**Product:** a remote-controlled tracked robot that carries a firefighting water cannon

**Who and why**
- The buyer protects refineries and tank farms, and builds its own field equipment.
- Crews cannot stand close to a tank fire. The robot drags its hoses in and fights the fire from there.

**Water**
- Three 80 mm hoses with Storz couplings; 13 bar at the robot, 16 bar at most.
- 150 L/s, thrown 80 m, adjustable from jet to fog.
- Aim from 20° below level (straight ahead) to 75° up, and 45° to each side with a level jet.

**Movement**
- 8 km/h on level ground; 30° slopes; 150 mm kerbs.
- 200 mm ground clearance between the tracks.
- Drag charged hoses with 12 kN on level ground.
- Pull debris aside with 10 kN.

**Duty and environment**
- An eight-hour shift, one hour of it hard driving.
- Ready again within ten minutes, on sites without mains power.
- Radiant heat, smoke, spray and mud. The operator must see by day and through smoke.
- A dead robot must be towable. A stop button on the body must halt all drives.

**Size and mass**
- Trailer space 2.8 m long, 1.8 m wide and 2.0 m high.
- 2.5 t at most, ready to work.

**Making and cost**
- 40 a year.
- A mid-priced product: reliability comes first, but spares must be ordinary trade parts.
- We are a steel fabrication shop with some machining. There is no money for press dies or permanent moulds, and two fitters build each robot.

# The design

## What the fire and the hoses ask

At 10 bar, water leaves at √(2 × 10⁶/1000) = 45 m/s. At 150 L/s it pushes back with 150 × 44.7 = 6.7 kN. I estimate the working mass at 2,200 kg, or 21.6 kN. Standing under a level jet therefore needs a grip of 0.31.

Rolling resistance is taken as 6% of the weight.

- Slope of 30°: 10.8 + 1.1 = 11.9 kN
- Hose drag: 12 + 1.3 = 13.3 kN, which sizes the drive

## Four main choices

| Question | Chosen | Rejected, and why |
|---|---|---|
| Energy | 46 kW diesel | Battery: the hard hour alone takes 13.3 kN × 2.22 m/s = 29.5 kW, or 29.5 kWh. Refilling that in ten minutes takes 177 kW, and there is no mains |
| Ground contact | Four rocking track units | Two rigid tracks: on a 150 mm kerb the hull tips to about 9°, then drops. With pivots 1,124 mm apart it pitches 7.7° |
| Power to the tracks | A hydraulic motor in each unit | Shafts: they would have to cross a joint that rocks 15° each way and slides 30 mm. Hoses simply bend |
| Water path | One 100 mm gooseneck | Two 71 mm arms: the same area, but a second cast arm and a second pressurised swivel seal |

The water main runs straight down the middle, from the hose inlets at the tail to the cannon on the nose. The engine stands above it, with a tank at each side.

The fan pushes. Air enters at the tail, away from the fire, and leaves through the cooler and the front louvre. A baffle keeps hot air from returning.

## Tracks that follow the ground

Each unit has a 12-tooth sprocket, an idler and three road wheels. It rocks on a 60 mm shaft, whose seat slides on two rods, 20 mm up and 10 mm down. Eight springs of 71 N/mm, compressed by 27 mm, carry 15.3 kN, or about 1.56 t of sprung mass.

The track stands 200 mm outboard of the rods. The guide bushes are 190 mm apart, so a static corner load of 3.8 kN presses them sideways with 3.8 × 200/190 = 4.0 kN, shared by two rods. That is why the guide sleeves are long.

At 3 g, the shaft's 50 mm spigot sees 11.5 kN × 155 mm / 12,200 mm³ = 146 MPa where it enters the seat. It is 42CrMo4.

## Keeping the jet from turning its own mount

The nozzle's axis crosses both the swivel and the elevation axis, so the reaction has no planned lever on either drive. Worms with a 4.5° lead angle hold position without brakes.

| Axis | Needed | Available |
|---|---|---|
| Track, each | 13.3 kN/4 × 0.1375 m = 457 N m | 600 N m |
| Elevation | 20 kg at 0.3 m, plus the jet 5 mm off centre: 92 N m, plus seals | 8 N m × 56 × 0.4 = 180 N m |
| Swivel | Jet 5 mm off centre, and 20 kg at 0.3 m on a 30° slope: 63 N m, plus seals | 180 N m |
| Camera tilt | 4.6 kg at 20 mm: 0.9 N m | 8 N m |
| Camera pan | Bearing and seal friction | 8 N m |
| Winch, drum full | 10 kN × 47 mm = 470 N m | 476 N m rated, 603 N m peak |
| Jet pattern | Seal friction, to be measured | 500 N |

At the base, two crossed-roller rings take 6.7 kN × 0.29 m = 1.9 kN m. The gooseneck is welded to its stem. The jet bends that weld with 22 MPa and 16 bar adds 6 MPa.

A fixed baffle leaves a 10.6 mm ring gap of 3,350 mm², which passes 150 L/s at 45 m/s. A sliding sleeve turns the fog cone into a jet. Water moves through the 100 mm passage at 19 m/s, so all three bends of the cannon have turning vanes. I expect 3 bar to be lost between inlets and nozzle.

## Making forty a year without dies

| Pieces | Material | Process and what it asks |
|---|---|---|
| Hull tub and decks | S235, 10 mm | Laser and bend; wide bends, welded in a jig |
| Bulkheads, track plates | S355 | Laser; flat outlines |
| Body panels | DC01, mostly 3 mm | Laser and bend; flat facets, straight folds |
| Track covers, doors | S355, 3 mm | Laser and bend |
| Pivot shafts, guide rods | 42CrMo4 | Turned and hard-chromed |
| Water main | Stainless 304 | Sawn tube and plate, welded |
| Gooseneck, ball elbow | A356 | Sand-cast; draft, one core each, machining stock |
| Nozzle, gear cases | 6061-T6 | Turned or milled |
| Elevation motor cover | PA12 | Powder printing; no mould |

Only the two curved waterways justify patterns. The fuel and oil tanks share one set of pieces.

## Bought parts

Engine, pumps, motors, rubber tracks, bearings, winch, cameras and radio are trade items. Worm sets and valve blocks are made to order; the brief wants ordinary spares, so stock ones must be found or the buyer asked. Lamps, switches and most sensors share one M22 neck, so one hole size and one nut serve them.

## Lines that cross moving joints

Five lines serve each track motor: two main hoses, brake, drain and speed. They pass the hull beside the pivot, so rocking bends them rather than pulling them. A split grommet closes round them once the hose ends are through.

The electrical cabinet takes its looms on three sealed plugs. The turret's lead winds in a tray, and the camera head has a slip ring.

## Building and reaching it

1. Weld the chassis; fit winch and bumper.
2. Fit the spring seats and the track units, which are built aside.
3. Lower in the water main and cap its saddles.
4. Fit power pack, cooler, tanks and cabinet.
5. Lower the hood on complete, then fit batteries and rear hatch.
6. Fit cannon, nose, nozzle and camera head.

Side doors reach the fillers and filters; the rear hatch reaches batteries and cabinet. Removing the engine means lifting the hood, which I accept for a rare job.

## Check against the brief

| Target | Verdict |
|---|---|
| 150 L/s from 13 bar | To be tested: it rests on the estimated 3 bar loss; those of check valves, header and elbows have to be summed before release |
| 16 bar | Main's hoop stress 1.6 × 132/8 = 26 MPa; whole water path to be pressure-tested |
| 80 m throw, jet to fog | To be tested |
| Aim | Met: the barrel tilts from −30° to +90°, which covers −20° to +75° straight ahead, and 45° each side when level. The full 170° each side needs the jet upright; the controller stops lower jets short of the hood |
| 8 km/h | Met by calculation: 193 rpm × 0.864 m = 10 km/h |
| 30° slope | 409 N m per motor if all four pull alike; the rear pair's greater share has to be worked out from the centre of gravity. Grip of 0.58 to be tested |
| 150 mm kerb | To be tested; the leading sprocket's centre is 178 mm high |
| 200 mm clearance | **Missed.** The hull's floor has 250 mm, but the seat plates have 119 mm, their bolts 103 mm and the motor guards 62 mm |
| 12 kN hose drag | Drive sufficient by calculation if the weight rests evenly on both pairs: the hoses pull 147 mm above the pivots, on which the units rock freely, and so put 12 × 147/1,124 = 1.6 kN more on the rear pair. If pull follows load, each rear motor needs 525 N m of its rated 600. The centre of gravity has to be worked out to confirm it; grip to be tested |
| 10 kN debris pull | Steady pull on a full drum: 476 N m/47 mm = 10.1 kN. Friction in the fairlead can use up the 0.1 kN to spare; it must be measured, and the gearing lowered to suit. The peak torque gives 12.8 kN for short pulls; grip to be tested. The winch is geared 162:1, because 153:1 would give only 450 N m and 9.6 kN; that slows the rope by 6% |
| Eight-hour shift | To be tested: 12.5 L for the hard hour and 7 × 3 L make 34 L; the tank holds 49 L |
| Ready in ten minutes | To be tested; needs 5 L/min through the filler |
| Heat, smoke, spray, mud | To be tested, with clogging of cooler and air cleaner; two spray heads and six nozzles wet the robot. The buyer must name the radiant load |
| Sight | Daylight and thermal cameras fitted; view through smoke to be tested |
| Towing | To be tested; a hand pump opens brakes and bypasses. Rear eyes, the thinner ones: 35 kN/660 mm² = 53 MPa |
| Stop button | To be tested; it cuts fuel and drive power and closes the brakes |
| Trailer space | Met: 2.49 m at the worst nozzle and track angles, 1.62 m over the cover screws, 1.73 m to the antenna tips, against 2.8, 1.8 and 2.0 m |
| 2.5 t | Open: I estimate 2.2 t as drawn; the taller track units' mass has to be added, and the robot weighed |
| Mid price, two fitters | Not costed; parts and fitting hours have to be added up before release |

The low motor guards are the price of direct drive. They lie within the sprocket end's outline, so the track meets a full-width kerb first. A loose stone between the tracks can still strike them.

The brief does not allow that price: before release the track units must stand 200 − 62 = 138 mm taller under their motors and pivots, which lifts the hull and seat plates too. The antenna tips then reach 1.87 m, still within the trailer's height; the added mass, the tipping on slopes and the rocking of the units under pull, which grows with the pivots' height, have to be worked out by then. The model does not yet have the taller track units.

design.py (build123d, millimetres) builds the pieces and their assembly, and ends with product, the parts list, where each made piece names the folder of its shop programs. Its other words: bodies: what moves as one, the first standing still; joins: how the copies of a body hold; joints: a tree, each at 0 in the pose drawn; stops: copies that meet at the end of a range; couples: gears, screws, belts and cables; springs: their two ends; cables: drawn only; order: each copy with the way it comes from, and how far; show: about six seconds of the product at work; yearly: how many are made in a year; spec: the ratings, loads, sizes and flows of such a product; drives: what moves each axis; tools: tool points with their payload. Part 1 of 6:

FILE: design.py
"""Four-track diesel-hydraulic firefighting robot. The nose points to -y, the robot's left side is +x."""

import math
from collections import defaultdict

from build123d import *


X, Y, Z = Vector(1, 0, 0), Vector(0, 1, 0), Vector(0, 0, 1)
CUT = Mode.SUBTRACT
BOTH = (1, -1)
CLEAR = {3: 3.4, 4: 4.5, 5: 5.5, 6: 6.6, 8: 9, 10: 11, 12: 13.5, 16: 17.5}
PITCH = {3: 0.5, 4: 0.7, 5: 0.8, 6: 1, 8: 1.25, 10: 1.5, 12: 1.75, 16: 2}
NECK, NECK_HOLE, NECK_LENGTH = 22, 22.5, 22  # M22 x 1.5 neck of all panel-mounted lamps, switches and sensors
PRESS, RUN = 0.09, 0.15  # on the diameter: a bush in its seat, a shaft in its bush; pressing takes half of that play
CLINCH = {4: 5.4, 6: 8.7}  # holes for self-clinching nuts
PORT_STUD = 14  # ISO 9974 ports


def sin(a):
    return math.sin(math.radians(a))


def cos(a):
    return math.cos(math.radians(a))


def polar(r, a):
    return r * cos(a), r * sin(a)


def circle_of(r, count, first=0):
    return [polar(r, first + 360 * k / count) for k in range(count)]


def corners_of(x, y):
    return [(x, y), (-x, y), (-x, -y), (x, -y)]


def around(centre, pattern):
    return [(centre[0] + x, centre[1] + y) for x, y in pattern]


def oblong(x0, x1, y0, y1, r=0):
    return [(x0, y0, r), (x1, y0, r), (x1, y1, r), (x0, y1, r)]


def doubled(half):
    """An outline from its half on +x."""
    return [*half, *[(-p[0], *p[1:]) for p in reversed(half)]]


def facing(point, up, x=None):
    return Plane(origin=Vector(point), x_dir=x, z_dir=up)


# ---------------------------------------------------------------- features

def outline(corners):
    """A face from corners (x, y) or (x, y, radius)."""
    spots, runs, edges = [Vector(c[0], c[1]) for c in corners], [], []
    for k, (c, p) in enumerate(zip(corners, spots)):
        r = c[2] if len(c) > 2 else 0
        back, on = (spots[k - 1] - p).normalized(), (spots[(k + 1) % len(spots)] - p).normalized()
        half = back.get_angle(on) / 2
        reach = r * cos(half) / sin(half)
        runs.append((p + back * reach, p + (back + on).normalized() * (r / sin(half) - r), p + on * reach) if r else (p,))
    for run, following in zip(runs, runs[1:] + runs[:1]):
        if len(run) == 3:
            edges.append(Edge.make_three_point_arc(*run))
        if (following[0] - run[-1]).length > 1e-6:
            edges.append(Edge.make_line(run[-1], following[0]))
    return Face(Wire(edges))


def prism(corners, z0, z1, plane=Plane.XY, mode=Mode.ADD):
    """Extrudes an outline from z0 to z1 of a plane."""
    with BuildSketch(plane.offset(z0)) as sketch:
        add(outline(corners))
    extrude(sketch.sketch, amount=z1 - z0, dir=plane.z_dir, mode=mode)


def discs(centres, d, z0, z1, plane=Plane.XY, mode=Mode.ADD):
    with BuildSketch(plane.offset(z0)) as sketch:
        with Locations(*centres):
            Circle(d / 2)
    extrude(sketch.sketch, amount=z1 - z0, dir=plane.z_dir, mode=mode)


def holes(centres, d, z0, z1, plane=Plane.XY):
    discs(centres, d, z0, z1, plane, CUT)


def turned(profile, plane=Plane.XY, mode=Mode.ADD):
    """Revolves a closed profile of (diameter, z) or (diameter, z, chamfer) about the plane's normal."""
    spots, corners = [Vector(p[0] / 2, p[1]) for p in profile], []
    for k, (p, spot) in enumerate(zip(profile, spots)):
        ends = [spot + (spots[j % len(spots)] - spot).normalized() * p[2] for j in (k - 1, k + 1)] if len(p) > 2 else [spot]
        corners += [(e.X, e.Y) for e in ends]
    with BuildSketch(facing(plane.origin, -plane.y_dir, plane.x_dir)) as sketch:
        add(outline(corners))
    revolve(sketch.sketch, Axis(plane.origin, plane.z_dir), mode=mode)


def ring(bore, d, z0, z1, plane=Plane.XY, mode=Mode.ADD):
    turned([(bore, z0), (d, z0), (d, z1), (bore, z1)], plane, mode)


def hexagon(flats):
    return circle_of(flats / 2 / cos(30), 6)


def keyseat(d, width, depth, z0, z1, side=1):
    """A round-ended keyseat on the +x or the -x side of a shaft."""
    prism(oblong(-width / 2, width / 2, z0, z1, width / 2), side * (d / 2 - depth), side * d, Plane.YZ, CUT)


MIDDLE = [(0, 0)]
FRONT = Plane.XZ  # x across, z up, its normal toward the nose


# ---------------------------------------------------------------- folded sheet

def sides(corners):
    return list(zip(corners, corners[1:] + corners[:1]))


def normal_of(corners):
    return sum(((a - corners[0]).cross(b - corners[0]) for a, b in sides(corners)), Vector()).normalized()


def shared(a, b, corners):
    """The number of that side of a facet which runs along the edge a-b."""
    way = (b - a).normalized()
    for k, ends in enumerate(sides(corners)):
        lo, hi = sorted((p - a).dot(way) for p in ends)
        if all((p - a).cross(way).length < 0.01 for p in ends) and min(hi, (b - a).length) - max(lo, 0) > 1:
            return k


class Sheet:
    """A folded sheet, by the corners of its outer facets in the product. The first facet looks toward out; each other
    one is folded off an earlier one. Edges that only meet are butted for welding. Its origin is its first corner."""

    def __init__(self, t, out, *facets, radius=None, butts_on=None):
        self.t, self.radius, self.origin = t, radius or t, Vector(facets[0][0])
        self.facets, self.folds = [], []
        for k, given in enumerate(facets):
            corners = [Vector(p) - self.origin for p in given]
            if k == 0:
                flipped = normal_of(corners).dot(out) < 0
            else:
                parent, edge, a, b = next((j, e, a, b) for j, f in enumerate(self.facets) for e, (a, b) in enumerate(sides(f)) if shared(a, b, corners) is not None)
                p, q = sides(corners)[shared(a, b, corners)]
                flipped = (q - p).dot(b - a) > 0
            self.facets.append(corners[::-1] if flipped else corners)
            if k:
                self.folds.append((parent, edge, k, shared(a, b, self.facets[k])))
        self.others = [[p + butts_on.origin - self.origin for p in f] for f in butts_on.facets] if butts_on else []

    def setback(self, k, edge):
        """How far the flat of facet k ends short of its sharp edge."""
        (a, b), up = sides(self.facets[k])[edge], normal_of(self.facets[k])
        for j, other in enumerate(self.facets + self.others):
            if j != k and shared(a, b, other) is not None:
                angle = math.atan2(normal_of(other).dot((b - a).normalized().cross(up)), normal_of(other).dot(up))
                if any((k, edge) in (f[:2], f[2:]) for f in self.folds):
                    return (self.radius + self.t * (angle > 0)) * math.tan(abs(angle) / 2)
                if angle > 1.58:
                    return self.t * math.tan(angle / 2) + SEAM_GAP / 2
                if j < k or j >= len(self.facets) and abs(angle) > 0.01:
                    return self.t * math.sin(max(angle, 0)) + SEAM_GAP
        return 0

    def flat(self, k):
        up, lines = normal_of(self.facets[k]), []
        for edge, (a, b) in enumerate(sides(self.facets[k])):
            way = (b - a).normalized()
            lines.append((a + up.cross(way) * self.setback(k, edge), way))
        return [p + u * ((q - p).cross(v).dot(up) / u.cross(v).dot(up)) for (p, u), (q, v) in zip(lines[-1:] + lines, lines)]

    def own(self, plane):
        """A plane of the product, as the piece has it."""
        return facing(plane.origin - self.origin, plane.z_dir, plane.x_dir)

    def place(self, side=1):
        return Pos(side * self.origin.X, self.origin.Y, self.origin.Z)


SEAM_GAP = 0.2


def fold(sheet):
    """Extrudes each facet inward, and the section of each bend along its line."""
    flats = [sheet.flat(k) for k in range(len(sheet.facets))]
    ups = [normal_of(f) for f in sheet.facets]
    extrude(Face(Wire.make_polygon(flats[0])), amount=sheet.t, dir=-ups[0])
    for parent, edge, child, child_edge in sheet.folds:
        (a, b), ends = sides(flats[parent])[edge], sides(flats[child])[child_edge]
        way = (b - a).normalized()
        lo, hi = sorted((p - a).dot(way) for p in ends)
        lo, hi = max(lo, 0), min(hi, (b - a).length)
        sense = 1 if ups[child].dot(way.cross(ups[parent])) > 0 else -1
        centre = a + way * lo - ups[parent] * (sheet.radius + sheet.t if sense > 0 else -sheet.radius)
        rays = [ups[parent] * sense, (ups[parent] + ups[child]).normalized() * sense, ups[child] * sense]
        inner, outer = ([centre + ray * r for ray in rays] for r in (sheet.radius, sheet.radius + sheet.t))
        section = Wire([Edge.make_three_point_arc(*inner), Edge.make_line(inner[2], outer[2]), Edge.make_three_point_arc(*outer[::-1]), Edge.make_line(outer[0], inner[0])])
        extrude(Face(section), amount=hi - lo, dir=way)
        extrude(Face(Wire.make_polygon(flats[child])), amount=sheet.t, dir=-ups[child])


def pierce(sheet, plane, centres, d):
    holes(centres, d, -sheet.t - 1, sheet.t + 1, sheet.own(plane))


def window(sheet, plane, corners):
    prism(corners, -sheet.t - 1, sheet.t + 1, sheet.own(plane), CUT)


def pan(t, w, h, depth, walls=range(4)):
    """An open box: its floor lies on z = 0, its walls rise to depth."""
    floor = corners_of(w / 2, h / 2)
    return Sheet(t, -Z, [(*p, 0) for p in floor], *[[(*a, 0), (*b, 0), (*b, depth), (*a, depth)] for a, b in (sides(floor)[k] for k in walls)])


def spot(plane, x, y, z=0):
    return plane.from_local_coords((x, y, z))


def side_plane(x):
    """Upright and lengthwise: its coordinates are the product's y and z."""
    return Plane.YZ.offset(x)


def cross_plane(y):
    """Upright and across: its coordinates are the product's x and z."""
    return FRONT.offset(-y)


# ---------------------------------------------------------------- bodywork

SKIN = 3
WALL_X, SHELL_X = 535, 575  # the black hood, the red shells over it
NOSE_Y, NOSE_X, NOSE_Z, DECK_RISE = -1005, 335, 590, 0.16
NOSE_CORNER_Y, NOSE_END_Y, SKIRT_Z = -630, -475, 490
BROW_Y, BROW_Z = -370, 1060  # where the hood's front meets its roof
PILLAR_LEAN, LOUVRE_LEAN, ROOF_RISE, BAND_RISE = 0.74, 0.39, 0.195, 0.25
RIB_X, PILLAR_X, BAND_X, WAIST_Z, EAVE_DROP = 305, 356, 465, 632, 55
STEP_Y, TAIL_Y, TOP_Z, RAIL_Z = 280, 1010, 1225, 400
MONITOR_Y = -750


def deck_z(y):
    return NOSE_Z + DECK_RISE * (y - NOSE_Y)


def on_deck(x, y, below=0):
    return x, y, deck_z(y) - below * math.hypot(1, DECK_RISE)


def on_pillar(x, z):
    return x, BROW_Y - PILLAR_LEAN * (BROW_Z - z), z


def on_louvre(x, z, proud=0):
    return x, BROW_Y - LOUVRE_LEAN * (BROW_Z - z) - proud * math.hypot(1, LOUVRE_LEAN), z


def on_roof(x, y, proud=0):
    return x, y, BROW_Z + ROOF_RISE * (y - BROW_Y) + proud * math.hypot(1, ROOF_RISE)


def on_band(x, y, drop=0):
    return x, y, BROW_Z + BAND_RISE * (y - BROW_Y) - drop


def meet(a, b, c):
    """The corner of three planes."""
    terms = [q.z_dir.cross(r.z_dir) * p.origin.dot(p.z_dir) for p, q, r in ((a, b, c), (b, c, a), (c, a, b))]
    return tuple(sum(terms, Vector()) / a.z_dir.dot(b.z_dir.cross(c.z_dir)))


def through(a, b, c):
    return facing(a, normal_of([Vector(a), Vector(b), Vector(c)]), (Vector(b) - Vector(a)).normalized())


BROW = (0, BROW_Y, BROW_Z)
DECK_PLANE = facing((0, NOSE_Y, NOSE_Z), (0, -DECK_RISE, 1), X)
PILLAR_PLANE = facing(BROW, (0, -1, PILLAR_LEAN), X)
LOUVRE_PLANE = facing(BROW, (0, -1, LOUVRE_LEAN), X)
ROOF_PLANE = facing(BROW, (0, -ROOF_RISE, 1), X)
BAND_PLANE = facing(BROW, (0, -BAND_RISE, 1), X)
TOP_PLANE = Plane.XY.offset(TOP_Z)

# Nose
PLINTH_X, PLINTH_TOP_X, PLINTH_Y, PLINTH_TOP_Y, PLINTH_Z, PLINTH_END_Y, PLINTH_GAP = 170, 146, -900, -872, 674, -600, 111
LEDGE_X, LEDGE_Y, LEDGE_Z = WALL_X + SKIN + 1, -616, 685
NOSE_SCREWS, DECK_SCREWS = [(s * 296, 544) for s in BOTH], [(s * 250, 440) for s in BOTH]
HAND_HOLE, HAND_HOLE_D = (-230, 338), 120  # to the swivel's handwheel
NOSE_DECK = Sheet(SKIN, Z,
                  doubled([on_deck(*p) for p in [(NOSE_X, NOSE_Y), (SHELL_X, NOSE_CORNER_Y), (LEDGE_X, LEDGE_Y), (476, -685), (RIB_X - 2, -685), (RIB_X - 2, -530), (PLINTH_TOP_X - 6, -530), (PLINTH_TOP_X - 6, PLINTH_Y + 20)]]),
                  doubled([(NOSE_X, NOSE_Y, NOSE_Z), (NOSE_X, NOSE_Y, 500)]))
NOSE_CORNER = on_deck(SHELL_X, NOSE_CORNER_Y)
LEDGE_PLANE = through(NOSE_CORNER, (SHELL_X, NOSE_END_Y, LEDGE_Z), on_deck(LEDGE_X, LEDGE_Y))
NOSE_CHEEK = Sheet(SKIN, X,
                   [(NOSE_X, NOSE_Y, NOSE_Z), (NOSE_X, NOSE_Y, 500), (SHELL_X, NOSE_CORNER_Y, SKIRT_Z), NOSE_CORNER],
                   [NOSE_CORNER, (SHELL_X, NOSE_CORNER_Y, SKIRT_Z), (SHELL_X, NOSE_END_Y, SKIRT_Z), (SHELL_X, NOSE_END_Y, LEDGE_Z)],
                   [NOSE_CORNER, (SHELL_X, NOSE_END_Y, LEDGE_Z), meet(LEDGE_PLANE, side_plane(LEDGE_X), cross_plane(NOSE_END_Y)), on_deck(LEDGE_X, LEDGE_Y)], butts_on=NOSE_DECK)
PLINTH_FOOT, PLINTH_CREST = on_deck(PLINTH_X, PLINTH_Y, -1.7), (PLINTH_TOP_X, PLINTH_TOP_Y, PLINTH_Z)
PLINTH_FLANK = [PLINTH_CREST, PLINTH_FOOT, meet(through(PLINTH_CREST, PLINTH_FOOT, (PLINTH_TOP_X, 0, PLINTH_Z)), DECK_PLANE.offset(1.2), cross_plane(PLINTH_END_Y)), (PLINTH_TOP_X, PLINTH_END_Y, PLINTH_Z)]
MONITOR_PLINTH = Sheet(SKIN, Z, doubled([PLINTH_CREST, PLINTH_FLANK[3]]), doubled([PLINTH_CREST, PLINTH_FOOT]), *[[(s * x, y, z) for x, y, z in PLINTH_FLANK] for s in BOTH])
PLINTH_SCREWS = [(s * 124, y) for s in BOTH for y in (98, 138)]  # from the monitor's axis


def make_nose_deck():
    with BuildPart() as p:
        fold(NOSE_DECK)
        pierce(NOSE_DECK, cross_plane(NOSE_Y), NOSE_SCREWS, CLEAR[8])
        pierce(NOSE_DECK, DECK_PLANE, DECK_SCREWS, CLEAR[8])
        pierce(NOSE_DECK, DECK_PLANE, [HAND_HOLE], HAND_HOLE_D)
    return p.part


def make_left_nose_cheek():
    with BuildPart() as p:
        fold(NOSE_CHEEK)
    return p.part


def make_right_nose_cheek():
    with BuildPart() as p:
        add(make_left_nose_cheek())
        mirror(about=Plane.YZ, mode=Mode.REPLACE)
    return p.part


def make_monitor_plinth():
    with BuildPart() as p:
        fold(MONITOR_PLINTH)
        window(MONITOR_PLINTH, Plane.XY.offset(PLINTH_Z), doubled([(PLINTH_GAP, MONITOR_Y - PLINTH_GAP, PLINTH_GAP), (PLINTH_GAP, PLINTH_END_Y + 1)]))
        pierce(MONITOR_PLINTH, Plane.XY.offset(PLINTH_Z), around((0, MONITOR_Y), PLINTH_SCREWS), CLINCH[4])
    return p.part


def make_plinth_cover():
    with BuildPart() as p:
        prism(oblong(SEAM_GAP, 140, 0, 224, 2), 0, 2)
        holes(MIDDLE, 2 * PLINTH_GAP, 0, 2)
        holes(PLINTH_SCREWS[:2], CLEAR[4], 0, 2)
    return p.part


# Bumper
BUMPER_Y, BUMPER_X, NOTCH_X, NOTCH_Z, GUSSET_Y = NOSE_Y + SKIN, 313, 150, 386, -692
BUMPER_LINE = [(BUMPER_Y, 570), (BUMPER_Y, 305), (-950, 245), (-854, 245)]  # y, z
GUSSET_SCREWS, NOTCH_SCREW = [(345, 400), (432, 402), (345, 305)], (-875, 278)
ROPE_WINDOW = oblong(-85, 85, 402, 482, 6)
BUMPER_LAMPS, PLATE_SCREWS, FAIRLEAD_SCREWS = [(s * 255, 456) for s in BOTH], [(s * 180, 456) for s in BOTH], [(s * 105, 442) for s in BOTH]
BUMPER = Sheet(SKIN, -Y,
               doubled([(BUMPER_X, *BUMPER_LINE[0]), (BUMPER_X, *BUMPER_LINE[1]), (NOTCH_X, *BUMPER_LINE[1]), (NOTCH_X, BUMPER_Y, NOTCH_Z)]),
               *[[(s * BUMPER_X, *a), (s * BUMPER_X, *b), (s * NOTCH_X, *b), (s * NOTCH_X, *a)] for a, b in (BUMPER_LINE[1:3], BUMPER_LINE[2:4]) for s in BOTH],
               doubled([(NOTCH_X - SKIN, BUMPER_Y, NOTCH_Z), (NOTCH_X - SKIN, -955, 345)]))
BUMPER_SIDE = Sheet(SKIN, X,
                    [(BUMPER_X, *p) for p in [*BUMPER_LINE, (GUSSET_Y, 255), (GUSSET_Y, 570)]],
                    [(x, GUSSET_Y, z) for x, z in [(BUMPER_X, 255), (345, 255), (467, 400), (467, 570), (BUMPER_X, 570)]], butts_on=BUMPER)


def make_bumper():
    with BuildPart() as p:
        fold(BUMPER)
        face = cross_plane(BUMPER_Y)
        window(BUMPER, face, ROPE_WINDOW)
        pierce(BUMPER, face, BUMPER_LAMPS, NECK_HOLE)
        pierce(BUMPER, face, FAIRLEAD_SCREWS + NOSE_SCREWS, CLEAR[8])
        pierce(BUMPER, face, PLATE_SCREWS, CLINCH[6])
    return p.part


def make_left_bumper_side():
    with BuildPart() as p:
        fold(BUMPER_SIDE)
        window(BUMPER_SIDE, side_plane(BUMPER_X), oblong(-867, -752, 280, 417, 14))
        pierce(BUMPER_SIDE, cross_plane(GUSSET_Y), GUSSET_SCREWS, CLEAR[8])
    return p.part


def make_right_bumper_side():
    with BuildPart() as p:
        add(make_left_bumper_side())
        mirror(about=Plane.YZ, mode=Mode.REPLACE)
    return p.part


def make_notch_cheek():
    with BuildPart() as p:
        prism([(3.2, 150), (3.2, 61.3), (53.5, 3.2, 4), (148, 3.2), (148, 118), (60, 118)], 0, SKIN)
        holes(around((-BUMPER_Y, -BUMPER_LINE[-1][1]), [NOTCH_SCREW]), CLEAR[8], 0, SKIN)
    return p.part


def make_winch_plate():
    with BuildPart() as p:
        prism(doubled([(92, 391, 5), (98, 412), (296, 412, 4), (296, 497, 4)]), 0, SKIN)
        prism(ROPE_WINDOW, 0, SKIN, mode=CUT)
        holes(BUMPER_LAMPS, NECK_HOLE, 0, SKIN)
        holes(FAIRLEAD_SCREWS, CLEAR[8], 0, SKIN)
        holes(PLATE_SCREWS, CLEAR[6], 0, SKIN)
    return p.part


# Red hood: front, roof, ribs and louvres
LOUVRE_SCREWS = [(-141, -74), (0, -74), (141, -74), (-141, -390), (141, -390)]  # down the slope from the brow
SLATS, SLAT_PITCH, SLAT_TOP, SLAT_X = 7, 42, -86, 292
FOOT_SCREWS, ROOF_SCREWS = [(s * 60, DECK_SCREWS[0][1]) for s in BOTH], [(x, 1162) for x in (-220, 0, 220)]
CAMERA_ALONG, CAMERA_RISE, CAMERA_POSTS, EARTH_GLAND = 138, 72, corners_of(68, 68), (85, 195)
CAMERA_SEAT = facing(spot(ROOF_PLANE, 0, CAMERA_ALONG), ROOF_PLANE.z_dir, X)
HOOD_FOOT = meet(LOUVRE_PLANE, DECK_PLANE.offset(-SKIN), side_plane(RIB_X))
HOOD = Sheet(SKIN, -Y,
             doubled([HOOD_FOOT, on_roof(RIB_X, BROW_Y)]),
             doubled([on_roof(RIB_X, BROW_Y), on_roof(RIB_X, STEP_Y)]),
             doubled([HOOD_FOOT, on_deck(RIB_X, -595, SKIN)]),
             doubled([on_roof(RIB_X, STEP_Y), (RIB_X, STEP_Y, 1148)]))
RIB_EDGES = (RIB_X, PILLAR_X - 0.5)
HOOD_RIB = Sheet(SKIN, Z,
                 [on_band(x, y) for x, y, _ in oblong(*RIB_EDGES, BROW_Y, STEP_Y - 2)],
                 [on_pillar(x, z) for x, z, _ in oblong(*RIB_EDGES, WAIST_Z, BROW_Z)])
SLAT = Sheet(2, Z, doubled([(SLAT_X, 0, 2), (SLAT_X, -11, 2)]), doubled([(SLAT_X, -11, 2), (SLAT_X, -30, 20)]))


def make_hood():
    with BuildPart() as p:
        fold(HOOD)
        window(HOOD, LOUVRE_PLANE, oblong(-275, 275, -377, -95, 10))
        pierce(HOOD, LOUVRE_PLANE, LOUVRE_SCREWS, CLINCH[6])
        pierce(HOOD, DECK_PLANE.offset(-SKIN), DECK_SCREWS + FOOT_SCREWS, CLEAR[8])
        pierce(HOOD, cross_plane(STEP_Y), ROOF_SCREWS, CLINCH[6])
        pierce(HOOD, CAMERA_SEAT, CAMERA_POSTS, CLEAR[6])
        pierce(HOOD, CAMERA_SEAT, MIDDLE, 100)
        pierce(HOOD, CAMERA_SEAT, [EARTH_GLAND], NECK_HOLE)
    return p.part


def make_hood_rib():
    with BuildPart() as p:
        fold(HOOD_RIB)
    return p.part


def make_hood_cheek():
    """Closes the step between a rib and the recessed front and roof; its origin is the brow."""
    inner, middle = -SKIN - SEAM_GAP / 2, side_plane(0)
    edges = [Plane.XY.offset(WAIST_Z + 28), PILLAR_PLANE.offset(inner), BAND_PLANE.offset(inner), cross_plane(STEP_Y - 2), ROOF_PLANE.offset(-20), LOUVRE_PLANE.offset(-20)]
    corners = [Vector(meet(a, b, middle)) - Vector(BROW) for a, b in sides(edges)]
    with BuildPart() as p:
        prism([(c.Y, c.Z, 4 * (k == 1)) for k, c in enumerate(corners)], 0, SKIN)
    return p.part


def make_louvre_panel():
    with BuildPart() as p:
        prism(oblong(-300, 300, -402, -63, 3), 0, SKIN)
        for k in range(SLATS):
            top = SLAT_TOP - k * SLAT_PITCH
            prism(oblong(-270, 270, top - 39, top - 11, 5), 0, SKIN, mode=CUT)
        holes(LOUVRE_SCREWS, CLEAR[6], 0, SKIN)
    return p.part


def make_louvre_slat():
    with BuildPart() as p:
        fold(SLAT)
    return p.part


# Camera plinth
VISOR_PLANE, CAMERA_PLANE = LOUVRE_PLANE.offset(SKIN + 0.3), CAMERA_SEAT.offset(CAMERA_RISE)
CAMERA_FLANK = [meet(VISOR_PLANE, CAMERA_PLANE, side_plane(93)), tuple(spot(CAMERA_PLANE, 93, 130)), tuple(spot(CAMERA_SEAT, 158, 175, 2.3)), meet(VISOR_PLANE, ROOF_PLANE.offset(2.3), side_plane(158))]
CAMERA_PLINTH = Sheet(SKIN, Z, doubled(CAMERA_FLANK[:2]), doubled([CAMERA_FLANK[0], CAMERA_FLANK[3], on_louvre(107, 1006, SKIN + 0.3)]), doubled(CAMERA_FLANK[1:3]),
                      *[[(s * x, y, z) for x, y, z in CAMERA_FLANK] for s in BOTH])


def make_camera_plinth():
    with BuildPart() as p:
        fold(CAMERA_PLINTH)
        pierce(CAMERA_PLINTH, CAMERA_PLANE, CAMERA_POSTS, CLEAR[6])
        pierce(CAMERA_PLINTH, CAMERA_PLANE, MIDDLE, 140)
    return p.part


def make_plinth_post():
    length = CAMERA_RISE - SKIN
    with BuildPart() as p:
        discs(MIDDLE, 16, 0, length)
        holes(MIDDLE, 6, 0, 15)
        holes(MIDDLE, 6, length - 15, length)
    return p.part


# Black hood: pillars, side walls, rear housing and their tube frame
PILLAR_FOOT, PILLAR_HEEL, PILLAR_HEAD = on_pillar(474, WAIST_Z), (WALL_X, -630, WAIST_Z), on_band(BAND_X, BROW_Y)
BEVEL_PLANE = through(PILLAR_FOOT, PILLAR_HEEL, PILLAR_HEAD)
EAVE_PLANE = through(on_band(BAND_X, STEP_Y), PILLAR_HEAD, on_band(WALL_X, STEP_Y, EAVE_DROP))
EAVE = [meet(BEVEL_PLANE, EAVE_PLANE, side_plane(WALL_X)), on_band(WALL_X, STEP_Y - 1, EAVE_DROP)]
PILLAR = Sheet(SKIN, X,
               [PILLAR_HEEL, (WALL_X, STEP_Y - 1, WAIST_Z), EAVE[1], EAVE[0]],
               [PILLAR_HEEL, EAVE[0], PILLAR_HEAD, PILLAR_FOOT],
               [*EAVE, on_band(BAND_X, STEP_Y - 1), PILLAR_HEAD],
               [PILLAR_FOOT, PILLAR_HEAD, on_pillar(PILLAR_X, BROW_Z), on_pillar(PILLAR_X, WAIST_Z)],
               [on_band(x, y) for x, y, _ in oblong(PILLAR_X, BAND_X, BROW_Y, STEP_Y - 1)])
LAMP_AT, ROOF_LAMP_AT, MARKER_AT, PULL_AT = (404, -395), (410, 215), (210, 385), (215, 44)  # each in its facet's plane
PULL_SCREWS = [(-135, 0), (135, 0)]
BEACON_GUARD = Sheet(2, -Z, [(x, y, 0) for x, y, _ in oblong(-48, 44, -135, 135)], [(-48, -135, 0), (-48, 135, 0), (-48, 70, 44), (-48, -70, 44)])
DOOR = [(-467, 699, 8), (251, 851, 8), (251, 1095, 8), (-285, 968, 8)]
DOORWAY = [(-425, 726, 15), (232, 865, 15), (232, 1061, 15), (-268, 940, 15)]
LATCH_AT, LATCH_HALF, LATCH_PLATE_AT, LATCH_PLATE_SCREWS = (-205, 930), 33, (512, 56), corners_of(22, 14)  # the plate lies on the eave
HINGE_OFF, HINGE_Y, HINGE_Z, DOOR_SWING = 7, 259, (900, 1040), 115
TAIL_LINE = [(STEP_Y, TOP_Z), (910, TOP_Z), (TAIL_Y, 1180), (TAIL_Y, 513), (895, 489)]  # y, z
RAIL_NOSE_Y, RAIL_LIP, RAIL_LIP_Y = -635, 15, (-520, 720)  # the lip ends short of where the tracks rise beside the wall
SIDE_WALL = Sheet(SKIN, X,
                  [(WALL_X, *p) for p in [(RAIL_NOSE_Y, RAIL_Z), (RAIL_NOSE_Y, WAIST_Z - 8), (RAIL_NOSE_Y + 25, WAIST_Z), (STEP_Y, WAIST_Z), *TAIL_LINE, (TAIL_LINE[-1][0], RAIL_Z)]],
                  [(WALL_X, RAIL_NOSE_Y, RAIL_Z), (WALL_X, RAIL_NOSE_Y, WAIST_Z - 8), (471, GUSSET_Y, WAIST_Z - 8), (471, GUSSET_Y, RAIL_Z)],
                  [(x, y, RAIL_Z) for x, y, _ in oblong(WALL_X, WALL_X + RAIL_LIP, *RAIL_LIP_Y)])
RAIL_SCREWS = [(y, 452) for y in (-295, 180, 765)]
SHELL_BOSSES = [(-400, 560), (470, 590), (400, 1020), (980, 760)]
CONTROLS_AT, CONTROL_SIZE = (820, 858), (236, 170)
STOP_AT, KEY_AT, MASTER_AT = (860, 825), (830, 905), (755, 825)
INNER_X = WALL_X - SKIN
REAR_HOUSING = Sheet(SKIN, Z, *[doubled([(INNER_X, *a), (INNER_X, *b)]) for a, b in [*zip(TAIL_LINE, TAIL_LINE[1:4]), (TAIL_LINE[0], (STEP_Y, 1145))]])
HATCH_X, HATCH_LINE = 505, [(TAIL_Y + SKIN, 990), (TAIL_Y + SKIN, 506), (895, 482)]  # the way to the batteries, pumps and cabinet
HATCH = Sheet(SKIN, Y, *[doubled([(HATCH_X, *a), (HATCH_X, *b)]) for a, b in zip(HATCH_LINE, HATCH_LINE[1:])])
HATCH_SCREWS = doubled([(492, 545), (492, 720), (492, 940), (165, 977)])
TAILPIPE_Z, TAILPIPE_FALL, TAILPIPE_OUT = 880, 3, 170  # it falls aft through the hatch, and throws its jet clear of the air inlet
COOLANT_AT = (0, 405)  # the hand hole over the coolant's cap
RANGER_AT, WEATHER_AT = (215, 430), (-250, 695)
SPRAY_HEADS = [(s * 90, 730) for s in BOTH]
TAIL_LAMPS = [(s * 440, 1050) for s in BOTH]
ANTENNA_X, ANTENNA_Z = 375, 1150
ANTENNA_SCREWS = [(-18, -35), (18, -35)]
ANTENNA_BRACKET = Sheet(5, Z, doubled([(30, 0, 0), (30, 64, 0)]), doubled([(30, 0, 0), (30, 0, -50)]))
ANTENNA_OUT = 42
TUBE, TUBE_WALL, POST_Z, POST_Y = 40, 4, (505, 1090), (310, 920)
LAMP_POCKET, CONTROL_TRAY = pan(2, 86, 170, 48), pan(2, *CONTROL_SIZE, SHELL_X - WALL_X)


def make_left_pillar():
    with BuildPart() as p:
        fold(PILLAR)
        window(PILLAR, PILLAR_PLANE, oblong(LAMP_AT[0] - 36, LAMP_AT[0] + 32, LAMP_AT[1] - 74, LAMP_AT[1] + 74, 5))
        window(PILLAR, side_plane(WALL_X), DOORWAY)
        window(PILLAR, EAVE_PLANE, oblong(PULL_AT[0] - 125, PULL_AT[0] + 125, PULL_AT[1] - 20, PULL_AT[1] + 20, 6))
        pierce(PILLAR, EAVE_PLANE, around(PULL_AT, PULL_SCREWS) + around(LATCH_PLATE_AT, LATCH_PLATE_SCREWS), CLINCH[4])
        pierce(PILLAR, BAND_PLANE, [ROOF_LAMP_AT], NECK_HOLE)
        pierce(PILLAR, BEVEL_PLANE, [MARKER_AT], NECK_HOLE)
    return p.part


def make_right_pillar():
    with BuildPart() as p:
        add(make_left_pillar())
        mirror(about=Plane.YZ, mode=Mode.REPLACE)
    return p.part


def make_door():
    with BuildPart() as p:
        prism(DOOR, 0, SKIN)
        holes([LATCH_AT], NECK_HOLE, 0, SKIN)
    return p.part


def make_latch_plate():
    with BuildPart() as p:
        prism(oblong(-LATCH_HALF, LATCH_HALF, -28, 28, 6), 0, SKIN)
        holes(LATCH_PLATE_SCREWS, CLEAR[4], 0, SKIN)
    return p.part


def make_left_side_wall():
    with BuildPart() as p:
        fold(SIDE_WALL)
        pierce(SIDE_WALL, side_plane(WALL_X), RAIL_SCREWS, CLEAR[10])
        pierce(SIDE_WALL, side_plane(WALL_X), SHELL_BOSSES, CLEAR[8])
        pierce(SIDE_WALL, side_plane(WALL_X), [STOP_AT, KEY_AT, MASTER_AT], NECK_HOLE)
    return p.part


def make_right_side_wall():
    with BuildPart() as p:
        fold(SIDE_WALL)
        pierce(SIDE_WALL, side_plane(WALL_X), RAIL_SCREWS, CLEAR[10])
        pierce(SIDE_WALL, side_plane(WALL_X), SHELL_BOSSES, CLEAR[8])
        mirror(about=Plane.YZ, mode=Mode.REPLACE)
    return p.part


def make_rear_housing():
    with BuildPart() as p:
        fold(REAR_HOUSING)
        back = cross_plane(TAIL_Y)
        window(REAR_HOUSING, back, oblong(27 - HATCH_X, HATCH_X - 27, 450, 962, 20))
        pierce(REAR_HOUSING, back, HATCH_SCREWS, CLINCH[6])
        pierce(REAR_HOUSING, back, TAIL_LAMPS, NECK_HOLE)
        pierce(REAR_HOUSING, back, [(s * ANTENNA_X + x, ANTENNA_Z + z) for s in BOTH for x, z in ANTENNA_SCREWS], CLINCH[6])
        pierce(REAR_HOUSING, back, [(s * ANTENNA_X, ANTENNA_Z - 75) for s in BOTH], NECK_HOLE)
        pierce(REAR_HOUSING, TOP_PLANE, [RANGER_AT, WEATHER_AT, *SPRAY_HEADS], NECK_HOLE)
        pierce(REAR_HOUSING, TOP_PLANE, [COOLANT_AT], HAND_HOLE_D)
        pierce(REAR_HOUSING, cross_plane(STEP_Y), ROOF_SCREWS, CLEAR[6])
    return p.part


def make_rear_hatch():
    back = cross_plane(TAIL_Y + SKIN)
    with BuildPart() as p:
        fold(HATCH)
        with BuildSketch(HATCH.own(back)):  # inlet for the cooling air
            for x, rows in ((-312, 17), (0, 12), (312, 17)):
                with Locations((x, 553)), GridLocations(0, 24, 1, rows, align=Align.MIN):
                    SlotOverall(290, 11)
        extrude(amount=-SKIN, mode=CUT)
        pierce(HATCH, back, [(0, TAILPIPE_Z)], 80)
        pierce(HATCH, back, HATCH_SCREWS, CLEAR[6])
    return p.part


def frame_tube(length, size=TUBE, wall=TUBE_WALL):
    outer, inner = size / 2, size / 2 - wall
    prism(oblong(-outer, outer, -outer, outer, wall + 2), -length / 2, length / 2, Plane.YZ)
    prism(oblong(-inner, inner, -inner, inner, 2), -length / 2, length / 2, Plane.YZ, CUT)


def make_frame_post():
    with BuildPart() as p:
        frame_tube(POST_Z[1] - POST_Z[0])
    return p.part


def make_roof_bar():
    with BuildPart() as p:
        frame_tube(2 * INNER_X)
    return p.part


def make_front_bar():
    with BuildPart() as p:
        frame_tube(2 * INNER_X)
        holes([(x, 0) for x, _ in DECK_SCREWS + FOOT_SCREWS], 16, 0, TUBE)
    return p.part


def make_bar_bush():
    with BuildPart() as p:
        turned([(8, -16), (15.8, -16, 0.5), (15.8, 0, 2), (8, 0)])  # welded in its chamfer and dressed flush
    return p.part


def make_lamp_pocket():
    with BuildPart() as p:
        fold(LAMP_POCKET)
        pierce(LAMP_POCKET, Plane.XY, MIDDLE, NECK_HOLE)
    return p.part


def make_beacon_guard():
    with BuildPart() as p:
        fold(BEACON_GUARD)
        pierce(BEACON_GUARD, Plane.XY, MIDDLE, NECK_HOLE)
    return p.part


def make_antenna_bracket():
    with BuildPart() as p:
        fold(ANTENNA_BRACKET)
        pierce(ANTENNA_BRACKET, Plane.XY, [(0, ANTENNA_OUT)], NECK_HOLE)
        pierce(ANTENNA_BRACKET, FRONT, ANTENNA_SCREWS, CLEAR[6])
    return p.part


# Red side shells and shoulders
SHOULDER_Y, SHOULDER_Z, SHOULDER_X, CREST_X, SHOULDER_FALL = 270, 1260, 300, 520, 0.51
SHELL_LINE = [(NOSE_END_Y + 3, SKIRT_Z), (306, 484), (1060, 736), (1060, 995), (883, 1078), (SHOULDER_Y, 1095), (SHOULDER_Y, 842), (NOSE_END_Y + 3, LEDGE_Z)]  # y, z
BEZEL_SCREWS = corners_of(126, 93)


def lip(a, b, rise=0):
    return [(SHELL_X, *a), (SHELL_X, *b), (LEDGE_X, b[0], b[1] + rise), (LEDGE_X, a[0], a[1] + rise)]


def on_slope(x, z):
    return x, SHELL_LINE[4][0] - (z - SHELL_LINE[4][1]) / SHOULDER_FALL, z


LEDGE_END = tuple(a + 0.995 * (b - a) for a, b in zip(SHELL_LINE[7], SHELL_LINE[6]))
SIDE_SHELL = Sheet(SKIN, X, [(SHELL_X, *p) for p in SHELL_LINE], *[lip(a, b) for a, b in sides(SHELL_LINE)[:4]], lip(SHELL_LINE[7], LEDGE_END, 8))
SHOULDER = Sheet(SKIN, Z,
                 [(SHOULDER_X, SHOULDER_Y, SHOULDER_Z), (CREST_X, SHOULDER_Y, SHOULDER_Z), on_slope(CREST_X, SHOULDER_Z), on_slope(SHOULDER_X, SHOULDER_Z)],
                 [(CREST_X, SHOULDER_Y, SHOULDER_Z), (SHELL_X, SHOULDER_Y, 1210), on_slope(SHELL_X, 1210), on_slope(CREST_X, SHOULDER_Z)],
                 [(SHELL_X, SHOULDER_Y, 1210), (SHELL_X, *SHELL_LINE[5]), (SHELL_X, *SHELL_LINE[4]), on_slope(SHELL_X, 1210)],
                 [(SHOULDER_X, SHOULDER_Y, SHOULDER_Z), on_slope(SHOULDER_X, SHOULDER_Z), on_slope(SHOULDER_X, TOP_Z + 1), (SHOULDER_X, SHOULDER_Y, TOP_Z + 1)], butts_on=SIDE_SHELL)
SLOPE_PLANE = facing(on_slope(0, SHOULDER_Z), (0, SHOULDER_FALL, 1), X)


def make_left_side_shell():
    (y, z), (w, h) = CONTROLS_AT, CONTROL_SIZE
    with BuildPart() as p:
        fold(SIDE_SHELL)
        window(SIDE_SHELL, side_plane(SHELL_X), oblong(y - w / 2 - 0.5, y + w / 2 + 0.5, z - h / 2 - 0.5, z + h / 2 + 0.5))
        pierce(SIDE_SHELL, side_plane(SHELL_X), [(y + u, z + v) for u, v in BEZEL_SCREWS], CLINCH[6])
    return p.part


def make_right_side_shell():
    with BuildPart() as p:
        fold(SIDE_SHELL)
        mirror(about=Plane.YZ, mode=Mode.REPLACE)
    return p.part


def make_left_shoulder():
    with BuildPart() as p:
        fold(SHOULDER)
    return p.part


def make_right_shoulder():
    with BuildPart() as p:
        add(make_left_shoulder())
        mirror(about=Plane.YZ, mode=Mode.REPLACE)
    return p.part


INSET = SKIN + SEAM_GAP / 2
SHOULDER_SEAM = (SHELL_LINE[5][1] - 1, SHELL_LINE[5][1] + 1)  # the shoulder's seam runs on across the front


def make_shoulder_front():
    with BuildPart() as p:
        prism([(SHOULDER_X + INSET, 1222), (BAND_X + 1, 1222), (LEDGE_X, 1167), *[(x, SHOULDER_SEAM[1]) for x in (LEDGE_X, SHELL_X - INSET)],
               (SHELL_X - INSET, 1208.6, 4), (CREST_X - 1.3, SHOULDER_Z - INSET, 4), (SHOULDER_X + INSET, SHOULDER_Z - INSET, 4)], 0, SKIN)
    return p.part


def make_shell_front():
    with BuildPart() as p:
        prism([(LEDGE_X, 851), (SHELL_X - INSET, 844), *[(x, SHOULDER_SEAM[0]) for x in (SHELL_X - INSET, LEDGE_X)]], 0, SKIN)
    return p.part


def make_shoulder_back():
    with BuildPart() as p:
        prism([(SHOULDER_X + INSET, 7.2), (CREST_X - 1.3, 7.2), (SHELL_X - INSET, 113.5), (SHELL_X - INSET, 399), (LEDGE_X, 399), (LEDGE_X, 68, 2), (SHOULDER_X + INSET, 68)], 0, SKIN)
    return p.part


def make_shell_boss():
    with BuildPart() as p:
        ring(8, 20, 0, SHELL_X - SKIN - WALL_X)
    return p.part


def make_control_tray():
    with BuildPart() as p:
        fold(CONTROL_TRAY)
        pierce(CONTROL_TRAY, Plane.XY, [(y - CONTROLS_AT[0], z - CONTROLS_AT[1]) for y, z in (STOP_AT, KEY_AT, MASTER_AT)], NECK_HOLE)
    return p.part


def make_control_bezel():
    with BuildPart() as p:
        prism(oblong(-136, 136, -103, 103, 8), 0, 2)
        prism(oblong(-115, 115, -82, 82, 6), 0, 2, mode=CUT)
        holes(BEZEL_SCREWS, CLEAR[6], 0, 2)
    return p.part


# ---------------------------------------------------------------- track units
# A unit's own sizes: u outward from the track's middle, v from the pivot toward the idler, w up from the pivot.
# Bolted faces and the seats of bolt heads are masked from the powder coat, so that steel is clamped to steel.

TRACK_X, TRACK_WIDTH, TRACK_PITCH, LINKS, TEETH = 670, 250, 72, 31, 12
CORD_DEPTH, CARCASS, TREAD = 5.5, 26, 20  # the cords lie that far under the running face
SPROCKET_R, IDLER_R = TRACK_PITCH * TEETH / 2 / math.pi, 99.5  # at the cords
TRACK_THICK = CARCASS + TREAD
PIVOT_Y, PIVOT_Z, ROCK = {1: -517, -1: 607}, 198, 15
SPROCKET_AT = (-400, SPROCKET_R - CORD_DEPTH + TRACK_THICK - PIVOT_Z)
IDLER_AT = (342, IDLER_R - CORD_DEPTH + TRACK_THICK - PIVOT_Z)
WHEEL_D, WHEEL_HALF = 110, 60
WHEELS_AT = [(v, WHEEL_D / 2 + TRACK_THICK - PIVOT_Z) for v in (-195, -50, 95)]
TIE_AT = (-195, 22)
PLATE_U, PLATE = 72, 12  # inner faces of the side plates, their thickness
PLATE_OUT = PLATE_U + PLATE
SLEEVE_D, SLEEVE_U, PIVOT_D, BUSH_D, BUSH_LONG, BUSH_FLANGE_D, BUSH_FLANGE = 86, (-118, 94), 60, 68, 50, 82, 8
SLEEVE_BORE, BUSH_SEAT = 66, BUSH_LONG + 1
# Grease goes from a nipple in the shaft's end to the room between the bushes, along their grooves and out past the dust seals
PIVOT_SEAL_D, PIVOT_SEAL, PIVOT_SEAL_SEAT, GREASE_GROOVE, GREASE_GROOVE_D = 70, 4, 4.5, 4, 63
GREASE_AT, NIPPLE_THREAD, GREASE_WAY_D, GREASE_OUTLET_D, GREASE_WAY = (23, 0), 8, 5, 3, BUSH_FLANGE + BUSH_LONG + 4
LIMIT_PINS, LIMIT_PIN_D = [(s * 150, 0) for s in BOTH], 50  # 45 kN and 225 MPa with half the robot on one sprocket at 1.5 g
COVER_X = 806  # 8 clear of the track, whose horns let it float by 4.5
COVER_POSTS = {1: [(-111, -6), (5, -118), (207, -5)], -1: [(-111, -6), (-125, -118), (-225, -28)]}
COVER_RIM, COVER_RIB, COVER_RIB_WALL, COVER_RIB_LONG = 20, 30, 3, 380
COVER_RIBS = {1: ((180, -44), 12), -1: ((-270, 45), -7)}  # middle and lean of the tube that carries a cover's tail
MOTOR_BOLT_R, PORT_ANGLE, GUARD_ANGLE = 84, 35, 45  # the ports and the guard's opening look up toward the pivot
MOTOR_BOLTS, HUB_BOLTS = circle_of(MOTOR_BOLT_R, 8), circle_of(60, 6)
MOTOR_GUARD_R, MOTOR_GUARD_T, MOTOR_GUARD_BEND, MOTOR_GUARD_BAND = 105, 6, 64, (76, 212)
SKID, SKID_V, SKID_SCREWS = 20, (-135, -55), [(-115, 46), (-75, 46)]
JACK_V, JACK_PLATE, FORK_V, FORK_PAD = 153, 20, 238, 15
RUN_ANGLE = 2 * math.degrees(math.atan((SPROCKET_R - IDLER_R) / (IDLER_AT[0] - SPROCKET_AT[0])))  # of the upper run


def track_loop(out):
    """The line that runs round both wheels, out from the cords."""
    def at(centre, r, a):
        return Vector(centre) + Vector(polar(r + out, a))
    top = 90 - RUN_ANGLE
    big, small = [at(SPROCKET_AT, SPROCKET_R, a) for a in (270, 180, top)], [at(IDLER_AT, IDLER_R, a) for a in (top, 0, -90)]
    return Wire([Edge.make_three_point_arc(*big), Edge.make_line(big[2], small[0]), Edge.make_three_point_arc(*small), Edge.make_line(small[2], big[0])])


def make_rubber_track():
    cords, back, half = track_loop(0), CARCASS - CORD_DEPTH, TRACK_WIDTH / 2

    def links(shift):
        spots = [((k + shift) / LINKS) % 1 for k in range(LINKS)]
        return [facing(cords.position_at(s), Z.cross(cords.tangent_at(s)), Z).location for s in spots]

    with BuildPart() as block:
        for z, grow in ((back - 7, 5), (back + TREAD + 2, 0)):
            with BuildSketch(Plane.XY.offset(z)):
                Polygon((14 - grow, -20 - grow), (52, -20 - grow), (68, -13 - grow), (half - 6 + grow, -13 - grow), (half - 6 + grow, 13 + grow), (68, 13 + grow), (52, 20 + grow), (14 - grow, 20 + grow), align=None)
        loft(ruled=True)
    with BuildPart() as horns:
        for x in (17, -35):
            prism(doubled([(12, 0), (6, -CORD_DEPTH - 18)]), x, x + 18, Plane.YZ)
    with BuildPart() as pocket:
        prism(doubled([(23, -CORD_DEPTH - 4), (13, back - 4)]), -14, 14, Plane.YZ)
    with BuildPart() as p:
        extrude(Face(track_loop(back), [track_loop(-CORD_DEPTH)]), amount=half, both=True)
        add([at * block.part for at in links(0.25)] + [at * Rot(0, 0, 180) * block.part for at in links(0.75)] + [at * horns.part for at in links(0.5)])
        add([at * pocket.part for at in links(0)], mode=CUT)
        extrude(Face(track_loop(back + TREAD)), amount=half + 1, both=True, mode=Mode.INTERSECT)
    return p.part


def side_plate(nose):
    (v, w) = IDLER_AT
    prism([*nose, (FORK_V + 22, -140, 30), (v + 45, w - 45, 25), (v + 45, w + 70, 25), (-50, 62, 100)], -PLATE / 2, PLATE / 2)
    prism(oblong(v - 42, v + 22, w - 6.75, w + 6.75, 6.75), -PLATE, PLATE, mode=CUT)  # the idler slides here
    prism(oblong(JACK_V + JACK_PLATE + 2, FORK_V + 10, w - 60, w + 35, 10), -PLATE, PLATE, mode=CUT)  # with the cover off, a spanner swings 47 degrees here
    holes(MIDDLE, SLEEVE_D + 0.4, -PLATE, PLATE)
    holes(LIMIT_PINS, LIMIT_PIN_D + 0.3, -PLATE, PLATE)
    holes([*WHEELS_AT, TIE_AT], CLEAR[12], -PLATE, PLATE)
    holes(SKID_SCREWS, CLEAR[8], -PLATE, PLATE)


def make_inner_plate():
    (v, w) = SPROCKET_AT
    with BuildPart() as p:
        side_plate([(v + 40, w + 118, 30), (v - 118, w + 118, 116), (v - 118, -140, 116)])
        holes([SPROCKET_AT], 130.4, -PLATE, PLATE)
        holes(around(SPROCKET_AT, circle_of(MOTOR_BOLT_R, 8, PORT_ANGLE)), CLEAR[12], -PLATE, PLATE)
    return p.part


def make_outer_plate():
    with BuildPart() as p:
        side_plate([(-246, 62, 25), (-246, -140, 25)])
        holes(sorted({*COVER_POSTS[1], *COVER_POSTS[-1]}), 12, -PLATE, PLATE)
    return p.part


def make_track_skid():
    """Carries the middle of the upper run, 15 clear of the side plates."""
    def under_track(v):
        return v, SPROCKET_AT[1] + (SPROCKET_R - CORD_DEPTH - 0.3 - (v - SPROCKET_AT[0]) * sin(RUN_ANGLE)) / cos(RUN_ANGLE), 15

    with BuildPart() as p:
        prism([*[(v, 34, 3) for v in SKID_V], *map(under_track, reversed(SKID_V))], -SKID / 2, SKID / 2)
        holes(SKID_SCREWS, CLEAR[8], -SKID, SKID)
    return p.part


def make_pivot_sleeve():
    """The bushes' seats are finished once the side plates are welded on."""
    def seat(u, inward):
        return [(BUSH_D, u, 1), *[(d, u + inward * BUSH_SEAT) for d in (BUSH_D, SLEEVE_BORE)]]

    with BuildPart() as p:
        turned([*[(SLEEVE_D, u, 1) for u in SLEEVE_U], *seat(SLEEVE_U[1], -1), *reversed(seat(SLEEVE_U[0], 1))])
    return p.part

def make_pivot_bush():
    """Its two long grooves lie level, where it bears no load."""
    floor, middle = BUSH_FLANGE - PIVOT_SEAL_SEAT, -BUSH_LONG / 2
    with BuildPart() as p:
        turned([(PIVOT_D, floor, 0.5), (PIVOT_SEAL_D, floor), (PIVOT_SEAL_D, BUSH_FLANGE, 0.5), (BUSH_FLANGE_D, BUSH_FLANGE, 0.5), (BUSH_FLANGE_D, 0),
                (BUSH_D + PRESS, 0), (BUSH_D + PRESS, -BUSH_LONG, 1), (PIVOT_D, -BUSH_LONG, 0.5)])
        holes(MIDDLE, GREASE_GROOVE_D, middle, middle + GREASE_GROOVE)
        prism(corners_of(GREASE_GROOVE_D / 2, GREASE_GROOVE / 2), -BUSH_LONG, BUSH_FLANGE, mode=CUT)
    return p.part


def make_limit_pin():
    with BuildPart() as p:
        discs(MIDDLE, LIMIT_PIN_D, 0, 240)
    return p.part


def make_jack_plate():
    with BuildPart() as p:
        prism(oblong(-PLATE_U, PLATE_U, -25, 28), -JACK_PLATE / 2, JACK_PLATE / 2)
        holes(MIDDLE, 16, -JACK_PLATE, JACK_PLATE)
    return p.part


def make_motor_guard():
    """A band of four flats round the motor, on four legs: one at each flat."""
    r, t, mouth, half = MOTOR_GUARD_R, MOTOR_GUARD_T, 45, 22

    def line(out):
        return [(mouth, r + out), *[(*polar((r + out) / cos(30), a), MOTOR_GUARD_BEND + out) for a in (120, 180, 240)], (mouth, -r - out)]

    with BuildPart() as p:
        prism([*line(t), *reversed(line(0))], *MOTOR_GUARD_BAND)
        for s in BOTH:
            prism(oblong(-half, 30, s * r, s * (r + t)), 0, MOTOR_GUARD_BAND[0])
            prism(oblong(r, r + t, -half, half), 0, MOTOR_GUARD_BAND[0], Plane.XY.rotated((0, 0, s * 150)))
    return p.part


FORK_HALF, FORK_REACH = PLATE_U - 0.5, IDLER_AT[0] - FORK_V
IDLER_FORK = Sheet(6, -Y, doubled([(FORK_HALF, 0, -28), (FORK_HALF, 0, 28)]), *[[(s * FORK_HALF, y, z) for y, z, _ in oblong(0, FORK_REACH - 2, -28, 28)] for s in BOTH], radius=8)


def make_idler_fork():
    with BuildPart() as p:
        fold(IDLER_FORK)
        for s in BOTH:
            window(IDLER_FORK, side_plane(s * FORK_HALF), oblong(FORK_REACH - 16, FORK_REACH + 40, -16.2, 16.2, 16.2))
    return p.part


def make_fork_pad():
    with BuildPart() as p:
        prism(oblong(2 - FORK_HALF, FORK_HALF - 2, -28, 28), 0, FORK_PAD)
    return p.part


def wheel_bore():
    """Seats 52 N7 for two bearings 6205-2RS C3."""
    seat, floor = 51.98, WHEEL_HALF - 15
    return [(seat, WHEEL_HALF, 0.8), (seat, floor), (45, floor), (45, -floor), (seat, -floor), (seat, -WHEEL_HALF, 0.8)]


def make_road_wheel():
    with BuildPart() as p:
        turned([(WHEEL_D, -WHEEL_HALF, 2), (WHEEL_D, -38), (68, -38), (68, 38), (WHEEL_D, 38), (WHEEL_D, WHEEL_HALF, 2), *wheel_bore()])
    return p.part


def make_idler_hub():
    with BuildPart() as p:
        turned([(75, -WHEEL_HALF, 1), (75, WHEEL_HALF, 1), *wheel_bore()])
    return p.part


def make_idler_disc():
    with BuildPart() as p:
        discs(MIDDLE, 2 * (IDLER_R - CORD_DEPTH), -12.5, 12.5)
        holes(MIDDLE, 75.3, -12.5, 12.5)
    return p.part


def make_axle():
    seat, end = WHEEL_HALF - 15, PLATE_U - 0.3
    with BuildPart() as p:
        half = [(0, end - 26), (12, end - 26), (12, end), (24.98, end, 1), (24.98, seat), (31, seat)]
        turned([*half, *[(d, -z, *c) for d, z, *c in reversed(half)]])
    return p.part


def make_axle_spacer():
    with BuildPart() as p:
        turned([(25.2, 0, 0.4), (32, 0, 0.4), (32, PLATE_U - WHEEL_HALF, 0.4), (25.2, PLATE_U - WHEEL_HALF, 0.4)])
    return p.part


def make_tie_bar():
    with BuildPart() as p:
        discs(MIDDLE, 30, -PLATE_U, PLATE_U)
        holes(MIDDLE, 12, -PLATE_U, 26 - PLATE_U)
        holes(MIDDLE, 12, PLATE_U - 26, PLATE_U)
    return p.part


def make_cover_post():
    length = COVER_X - SKIN - TRACK_X - PLATE_OUT
    with BuildPart() as p:
        turned([(0, -12), (12, -12, 1), (12, -3), (9.5, -3), (9.5, 0), (24, 0), (24, length, 0.5), (10, length), (10, length - 20), (0, length - 20)])
        for s in BOTH:  # spanner flats
            prism(oblong(s * 10.5, s * 15, -15, 15), length - 12, length, mode=CUT)
    return p.part


def make_sprocket():
    root = SPROCKET_R - CORD_DEPTH
    with BuildPart() as p:
        with BuildSketch():
            Circle(root)
            with PolarLocations(root, TEETH):
                add(outline([(-4, -18), (17, -8, 5), (17, 8, 5), (-4, 18)]))
            with PolarLocations(101, 6, 30):
                Circle(16, mode=CUT)
        extrude(amount=10, both=True)
        holes(MIDDLE, 80.3, -10, 10)
        holes(HUB_BOLTS, CLEAR[12], -10, 10)
    return p.part


HUB_U = (-45, 22)


def make_sprocket_hub():
    with BuildPart() as p:
        turned([(50, HUB_U[0], 1), (80, HUB_U[0], 1), (80, -26), (150, -26, 1), (150, -10, 1), (80, -10), (80, HUB_U[1], 1), (50, HUB_U[1], 1)])
        holes(HUB_BOLTS, 12, -26, -10)
        prism(oblong(0, 28.8, -7, 7), *HUB_U, mode=CUT)  # DIN 6885 keyway
    return p.part


def make_end_cap():
    with BuildPart() as p:
        discs(MIDDLE, 78, 0, 10)
        holes(MIDDLE, CLEAR[16], 0, 10)
    return p.part


def make_pivot_cap():
    with BuildPart() as p:
        discs(MIDDLE, BUSH_FLANGE_D, 0, 10)
        holes(MIDDLE, CLEAR[16], 0, 10)
        holes([GREASE_AT], 16, 0, 10)  # for the grease gun
    return p.part


def track_cover(side, eave, crest, edge):
    """A side, whose first two corners lie on the fold, a bevel and a fender, both with a rim in front; crest and edge: the ends of the fender's two long sides."""
    (y0, z0), (y1, z1) = side[:2]

    def up(x, y):
        return Vector(x, y, z0 + (z1 - z0) * (y - y0) / (y1 - y0) + eave)

    def rim(facet, relief):
        way, inward = (facet[-1] - facet[0]).normalized(), -normal_of(facet) * COVER_RIM
        a, b = facet[0] + way * relief[0], facet[-1] - way * relief[1]
        return [a, b, b + inward, a + inward]

    ridge = [up(COVER_X - 36, y) for y in crest]
    bevel, fender = [Vector(COVER_X, y0, z0), Vector(COVER_X, y1, z1), *reversed(ridge)], [*ridge, up(645, edge[1]), up(645, edge[0])]
    return Sheet(SKIN, X, [(COVER_X, *p) for p in side], bevel, fender, rim(bevel, (20, 20)), rim(fender, (20, 8)), radius=6)


FRONT_COVER = track_cover([(-585, 343), (70, 297), (-35, 223), (-435, 52), (-675, 52), (-715, 242), (-718, 300)], 58, (-495, 70), (-560, 0))
REAR_COVER = track_cover([(645, 346), (1185, 402), (1140, 308), (865, 84), (775, 52), (630, 52), (548, 281)], 52, (695, 1185), (600, 1085))


def make_cover_rib():
    """Welded inside a cover, within the track's loop: 1 kN on the tail bends it 3 mm toward the track."""
    with BuildPart() as p:
        frame_tube(COVER_RIB_LONG, COVER_RIB, COVER_RIB_WALL)
    return p.part


def make_left_front_cover():
    with BuildPart() as p:
        fold(FRONT_COVER)
        pierce(FRONT_COVER, side_plane(COVER_X), [(PIVOT_Y[1] + v, PIVOT_Z + w) for v, w in COVER_POSTS[1]], CLEAR[10])
    return p.part


def make_right_front_cover():
    with BuildPart() as p:
        add(make_left_front_cover())
        mirror(about=Plane.YZ, mode=Mode.REPLACE)
    return p.part


def make_left_rear_cover():
    with BuildPart() as p:
        fold(REAR_COVER)
        pierce(REAR_COVER, side_plane(COVER_X), [(PIVOT_Y[-1] - v, PIVOT_Z + w) for v, w in COVER_POSTS[-1]], CLEAR[10])
    return p.part


def make_right_rear_cover():
    with BuildPart() as p:
        add(make_left_rear_cover())
        mirror(about=Plane.YZ, mode=Mode.REPLACE)
    return p.part


# ---------------------------------------------------------------- sprung pivots

SEAT_X, SEAT_HALF, SEAT_LONG, SEAT_HIGH = 470, 45, 115, 50
ROD_V, ROD_D, ROD_SPIGOT_D, ROD_SPIGOT, ROD_FLATS = 80, 35, 24, 8, 30
ROD_JOURNAL = ROD_D - 0.12  # room for the chrome, and for the lower bush, which closes as its sleeve is pressed in
BUMP, DROOP, BUFFER, REBOUND_PAD, ROD_WASHER = 20, 10, 12, 4, 6
RODS = [(0, s * ROD_V) for s in BOTH]
BLOCK, CHEEK = 20, 15
CHEEK_V, STIRRUP_Z, STIRRUP = 122, PIVOT_Z - SEAT_HIGH - DROOP - REBOUND_PAD, 15
TUB_X, TUB_Z, DECK_Z, HULL = 300, 250, 400, 10  # DECK_Z: the decks' underside
# The track bears 200 outboard of the rods. Each sleeve's two greased PTFE bushes stand 190 apart: friction takes an eighth of the load.
GUIDE_D, GUIDE_FLANGE_D, GUIDE_FLANGE, GUIDE_TOP = 52, 76, 14, DECK_Z - BUFFER - BUMP - PIVOT_Z
GUIDE_BUSH_D, GUIDE_BUSH, WIPER_D, WIPER = 39, 20, 45, 5
SPRING_Z = SEAT_HIGH + GUIDE_FLANGE
SPRING_D, SPRING_WIRE, SPRING_FITTED, SPRING_FREE, SPRING_COILS = 78, 11, DECK_Z - PIVOT_Z - SPRING_Z, 165, 7  # 71 N/mm
SHAFT_COLLAR_X = SEAT_X + SEAT_HALF + BLOCK
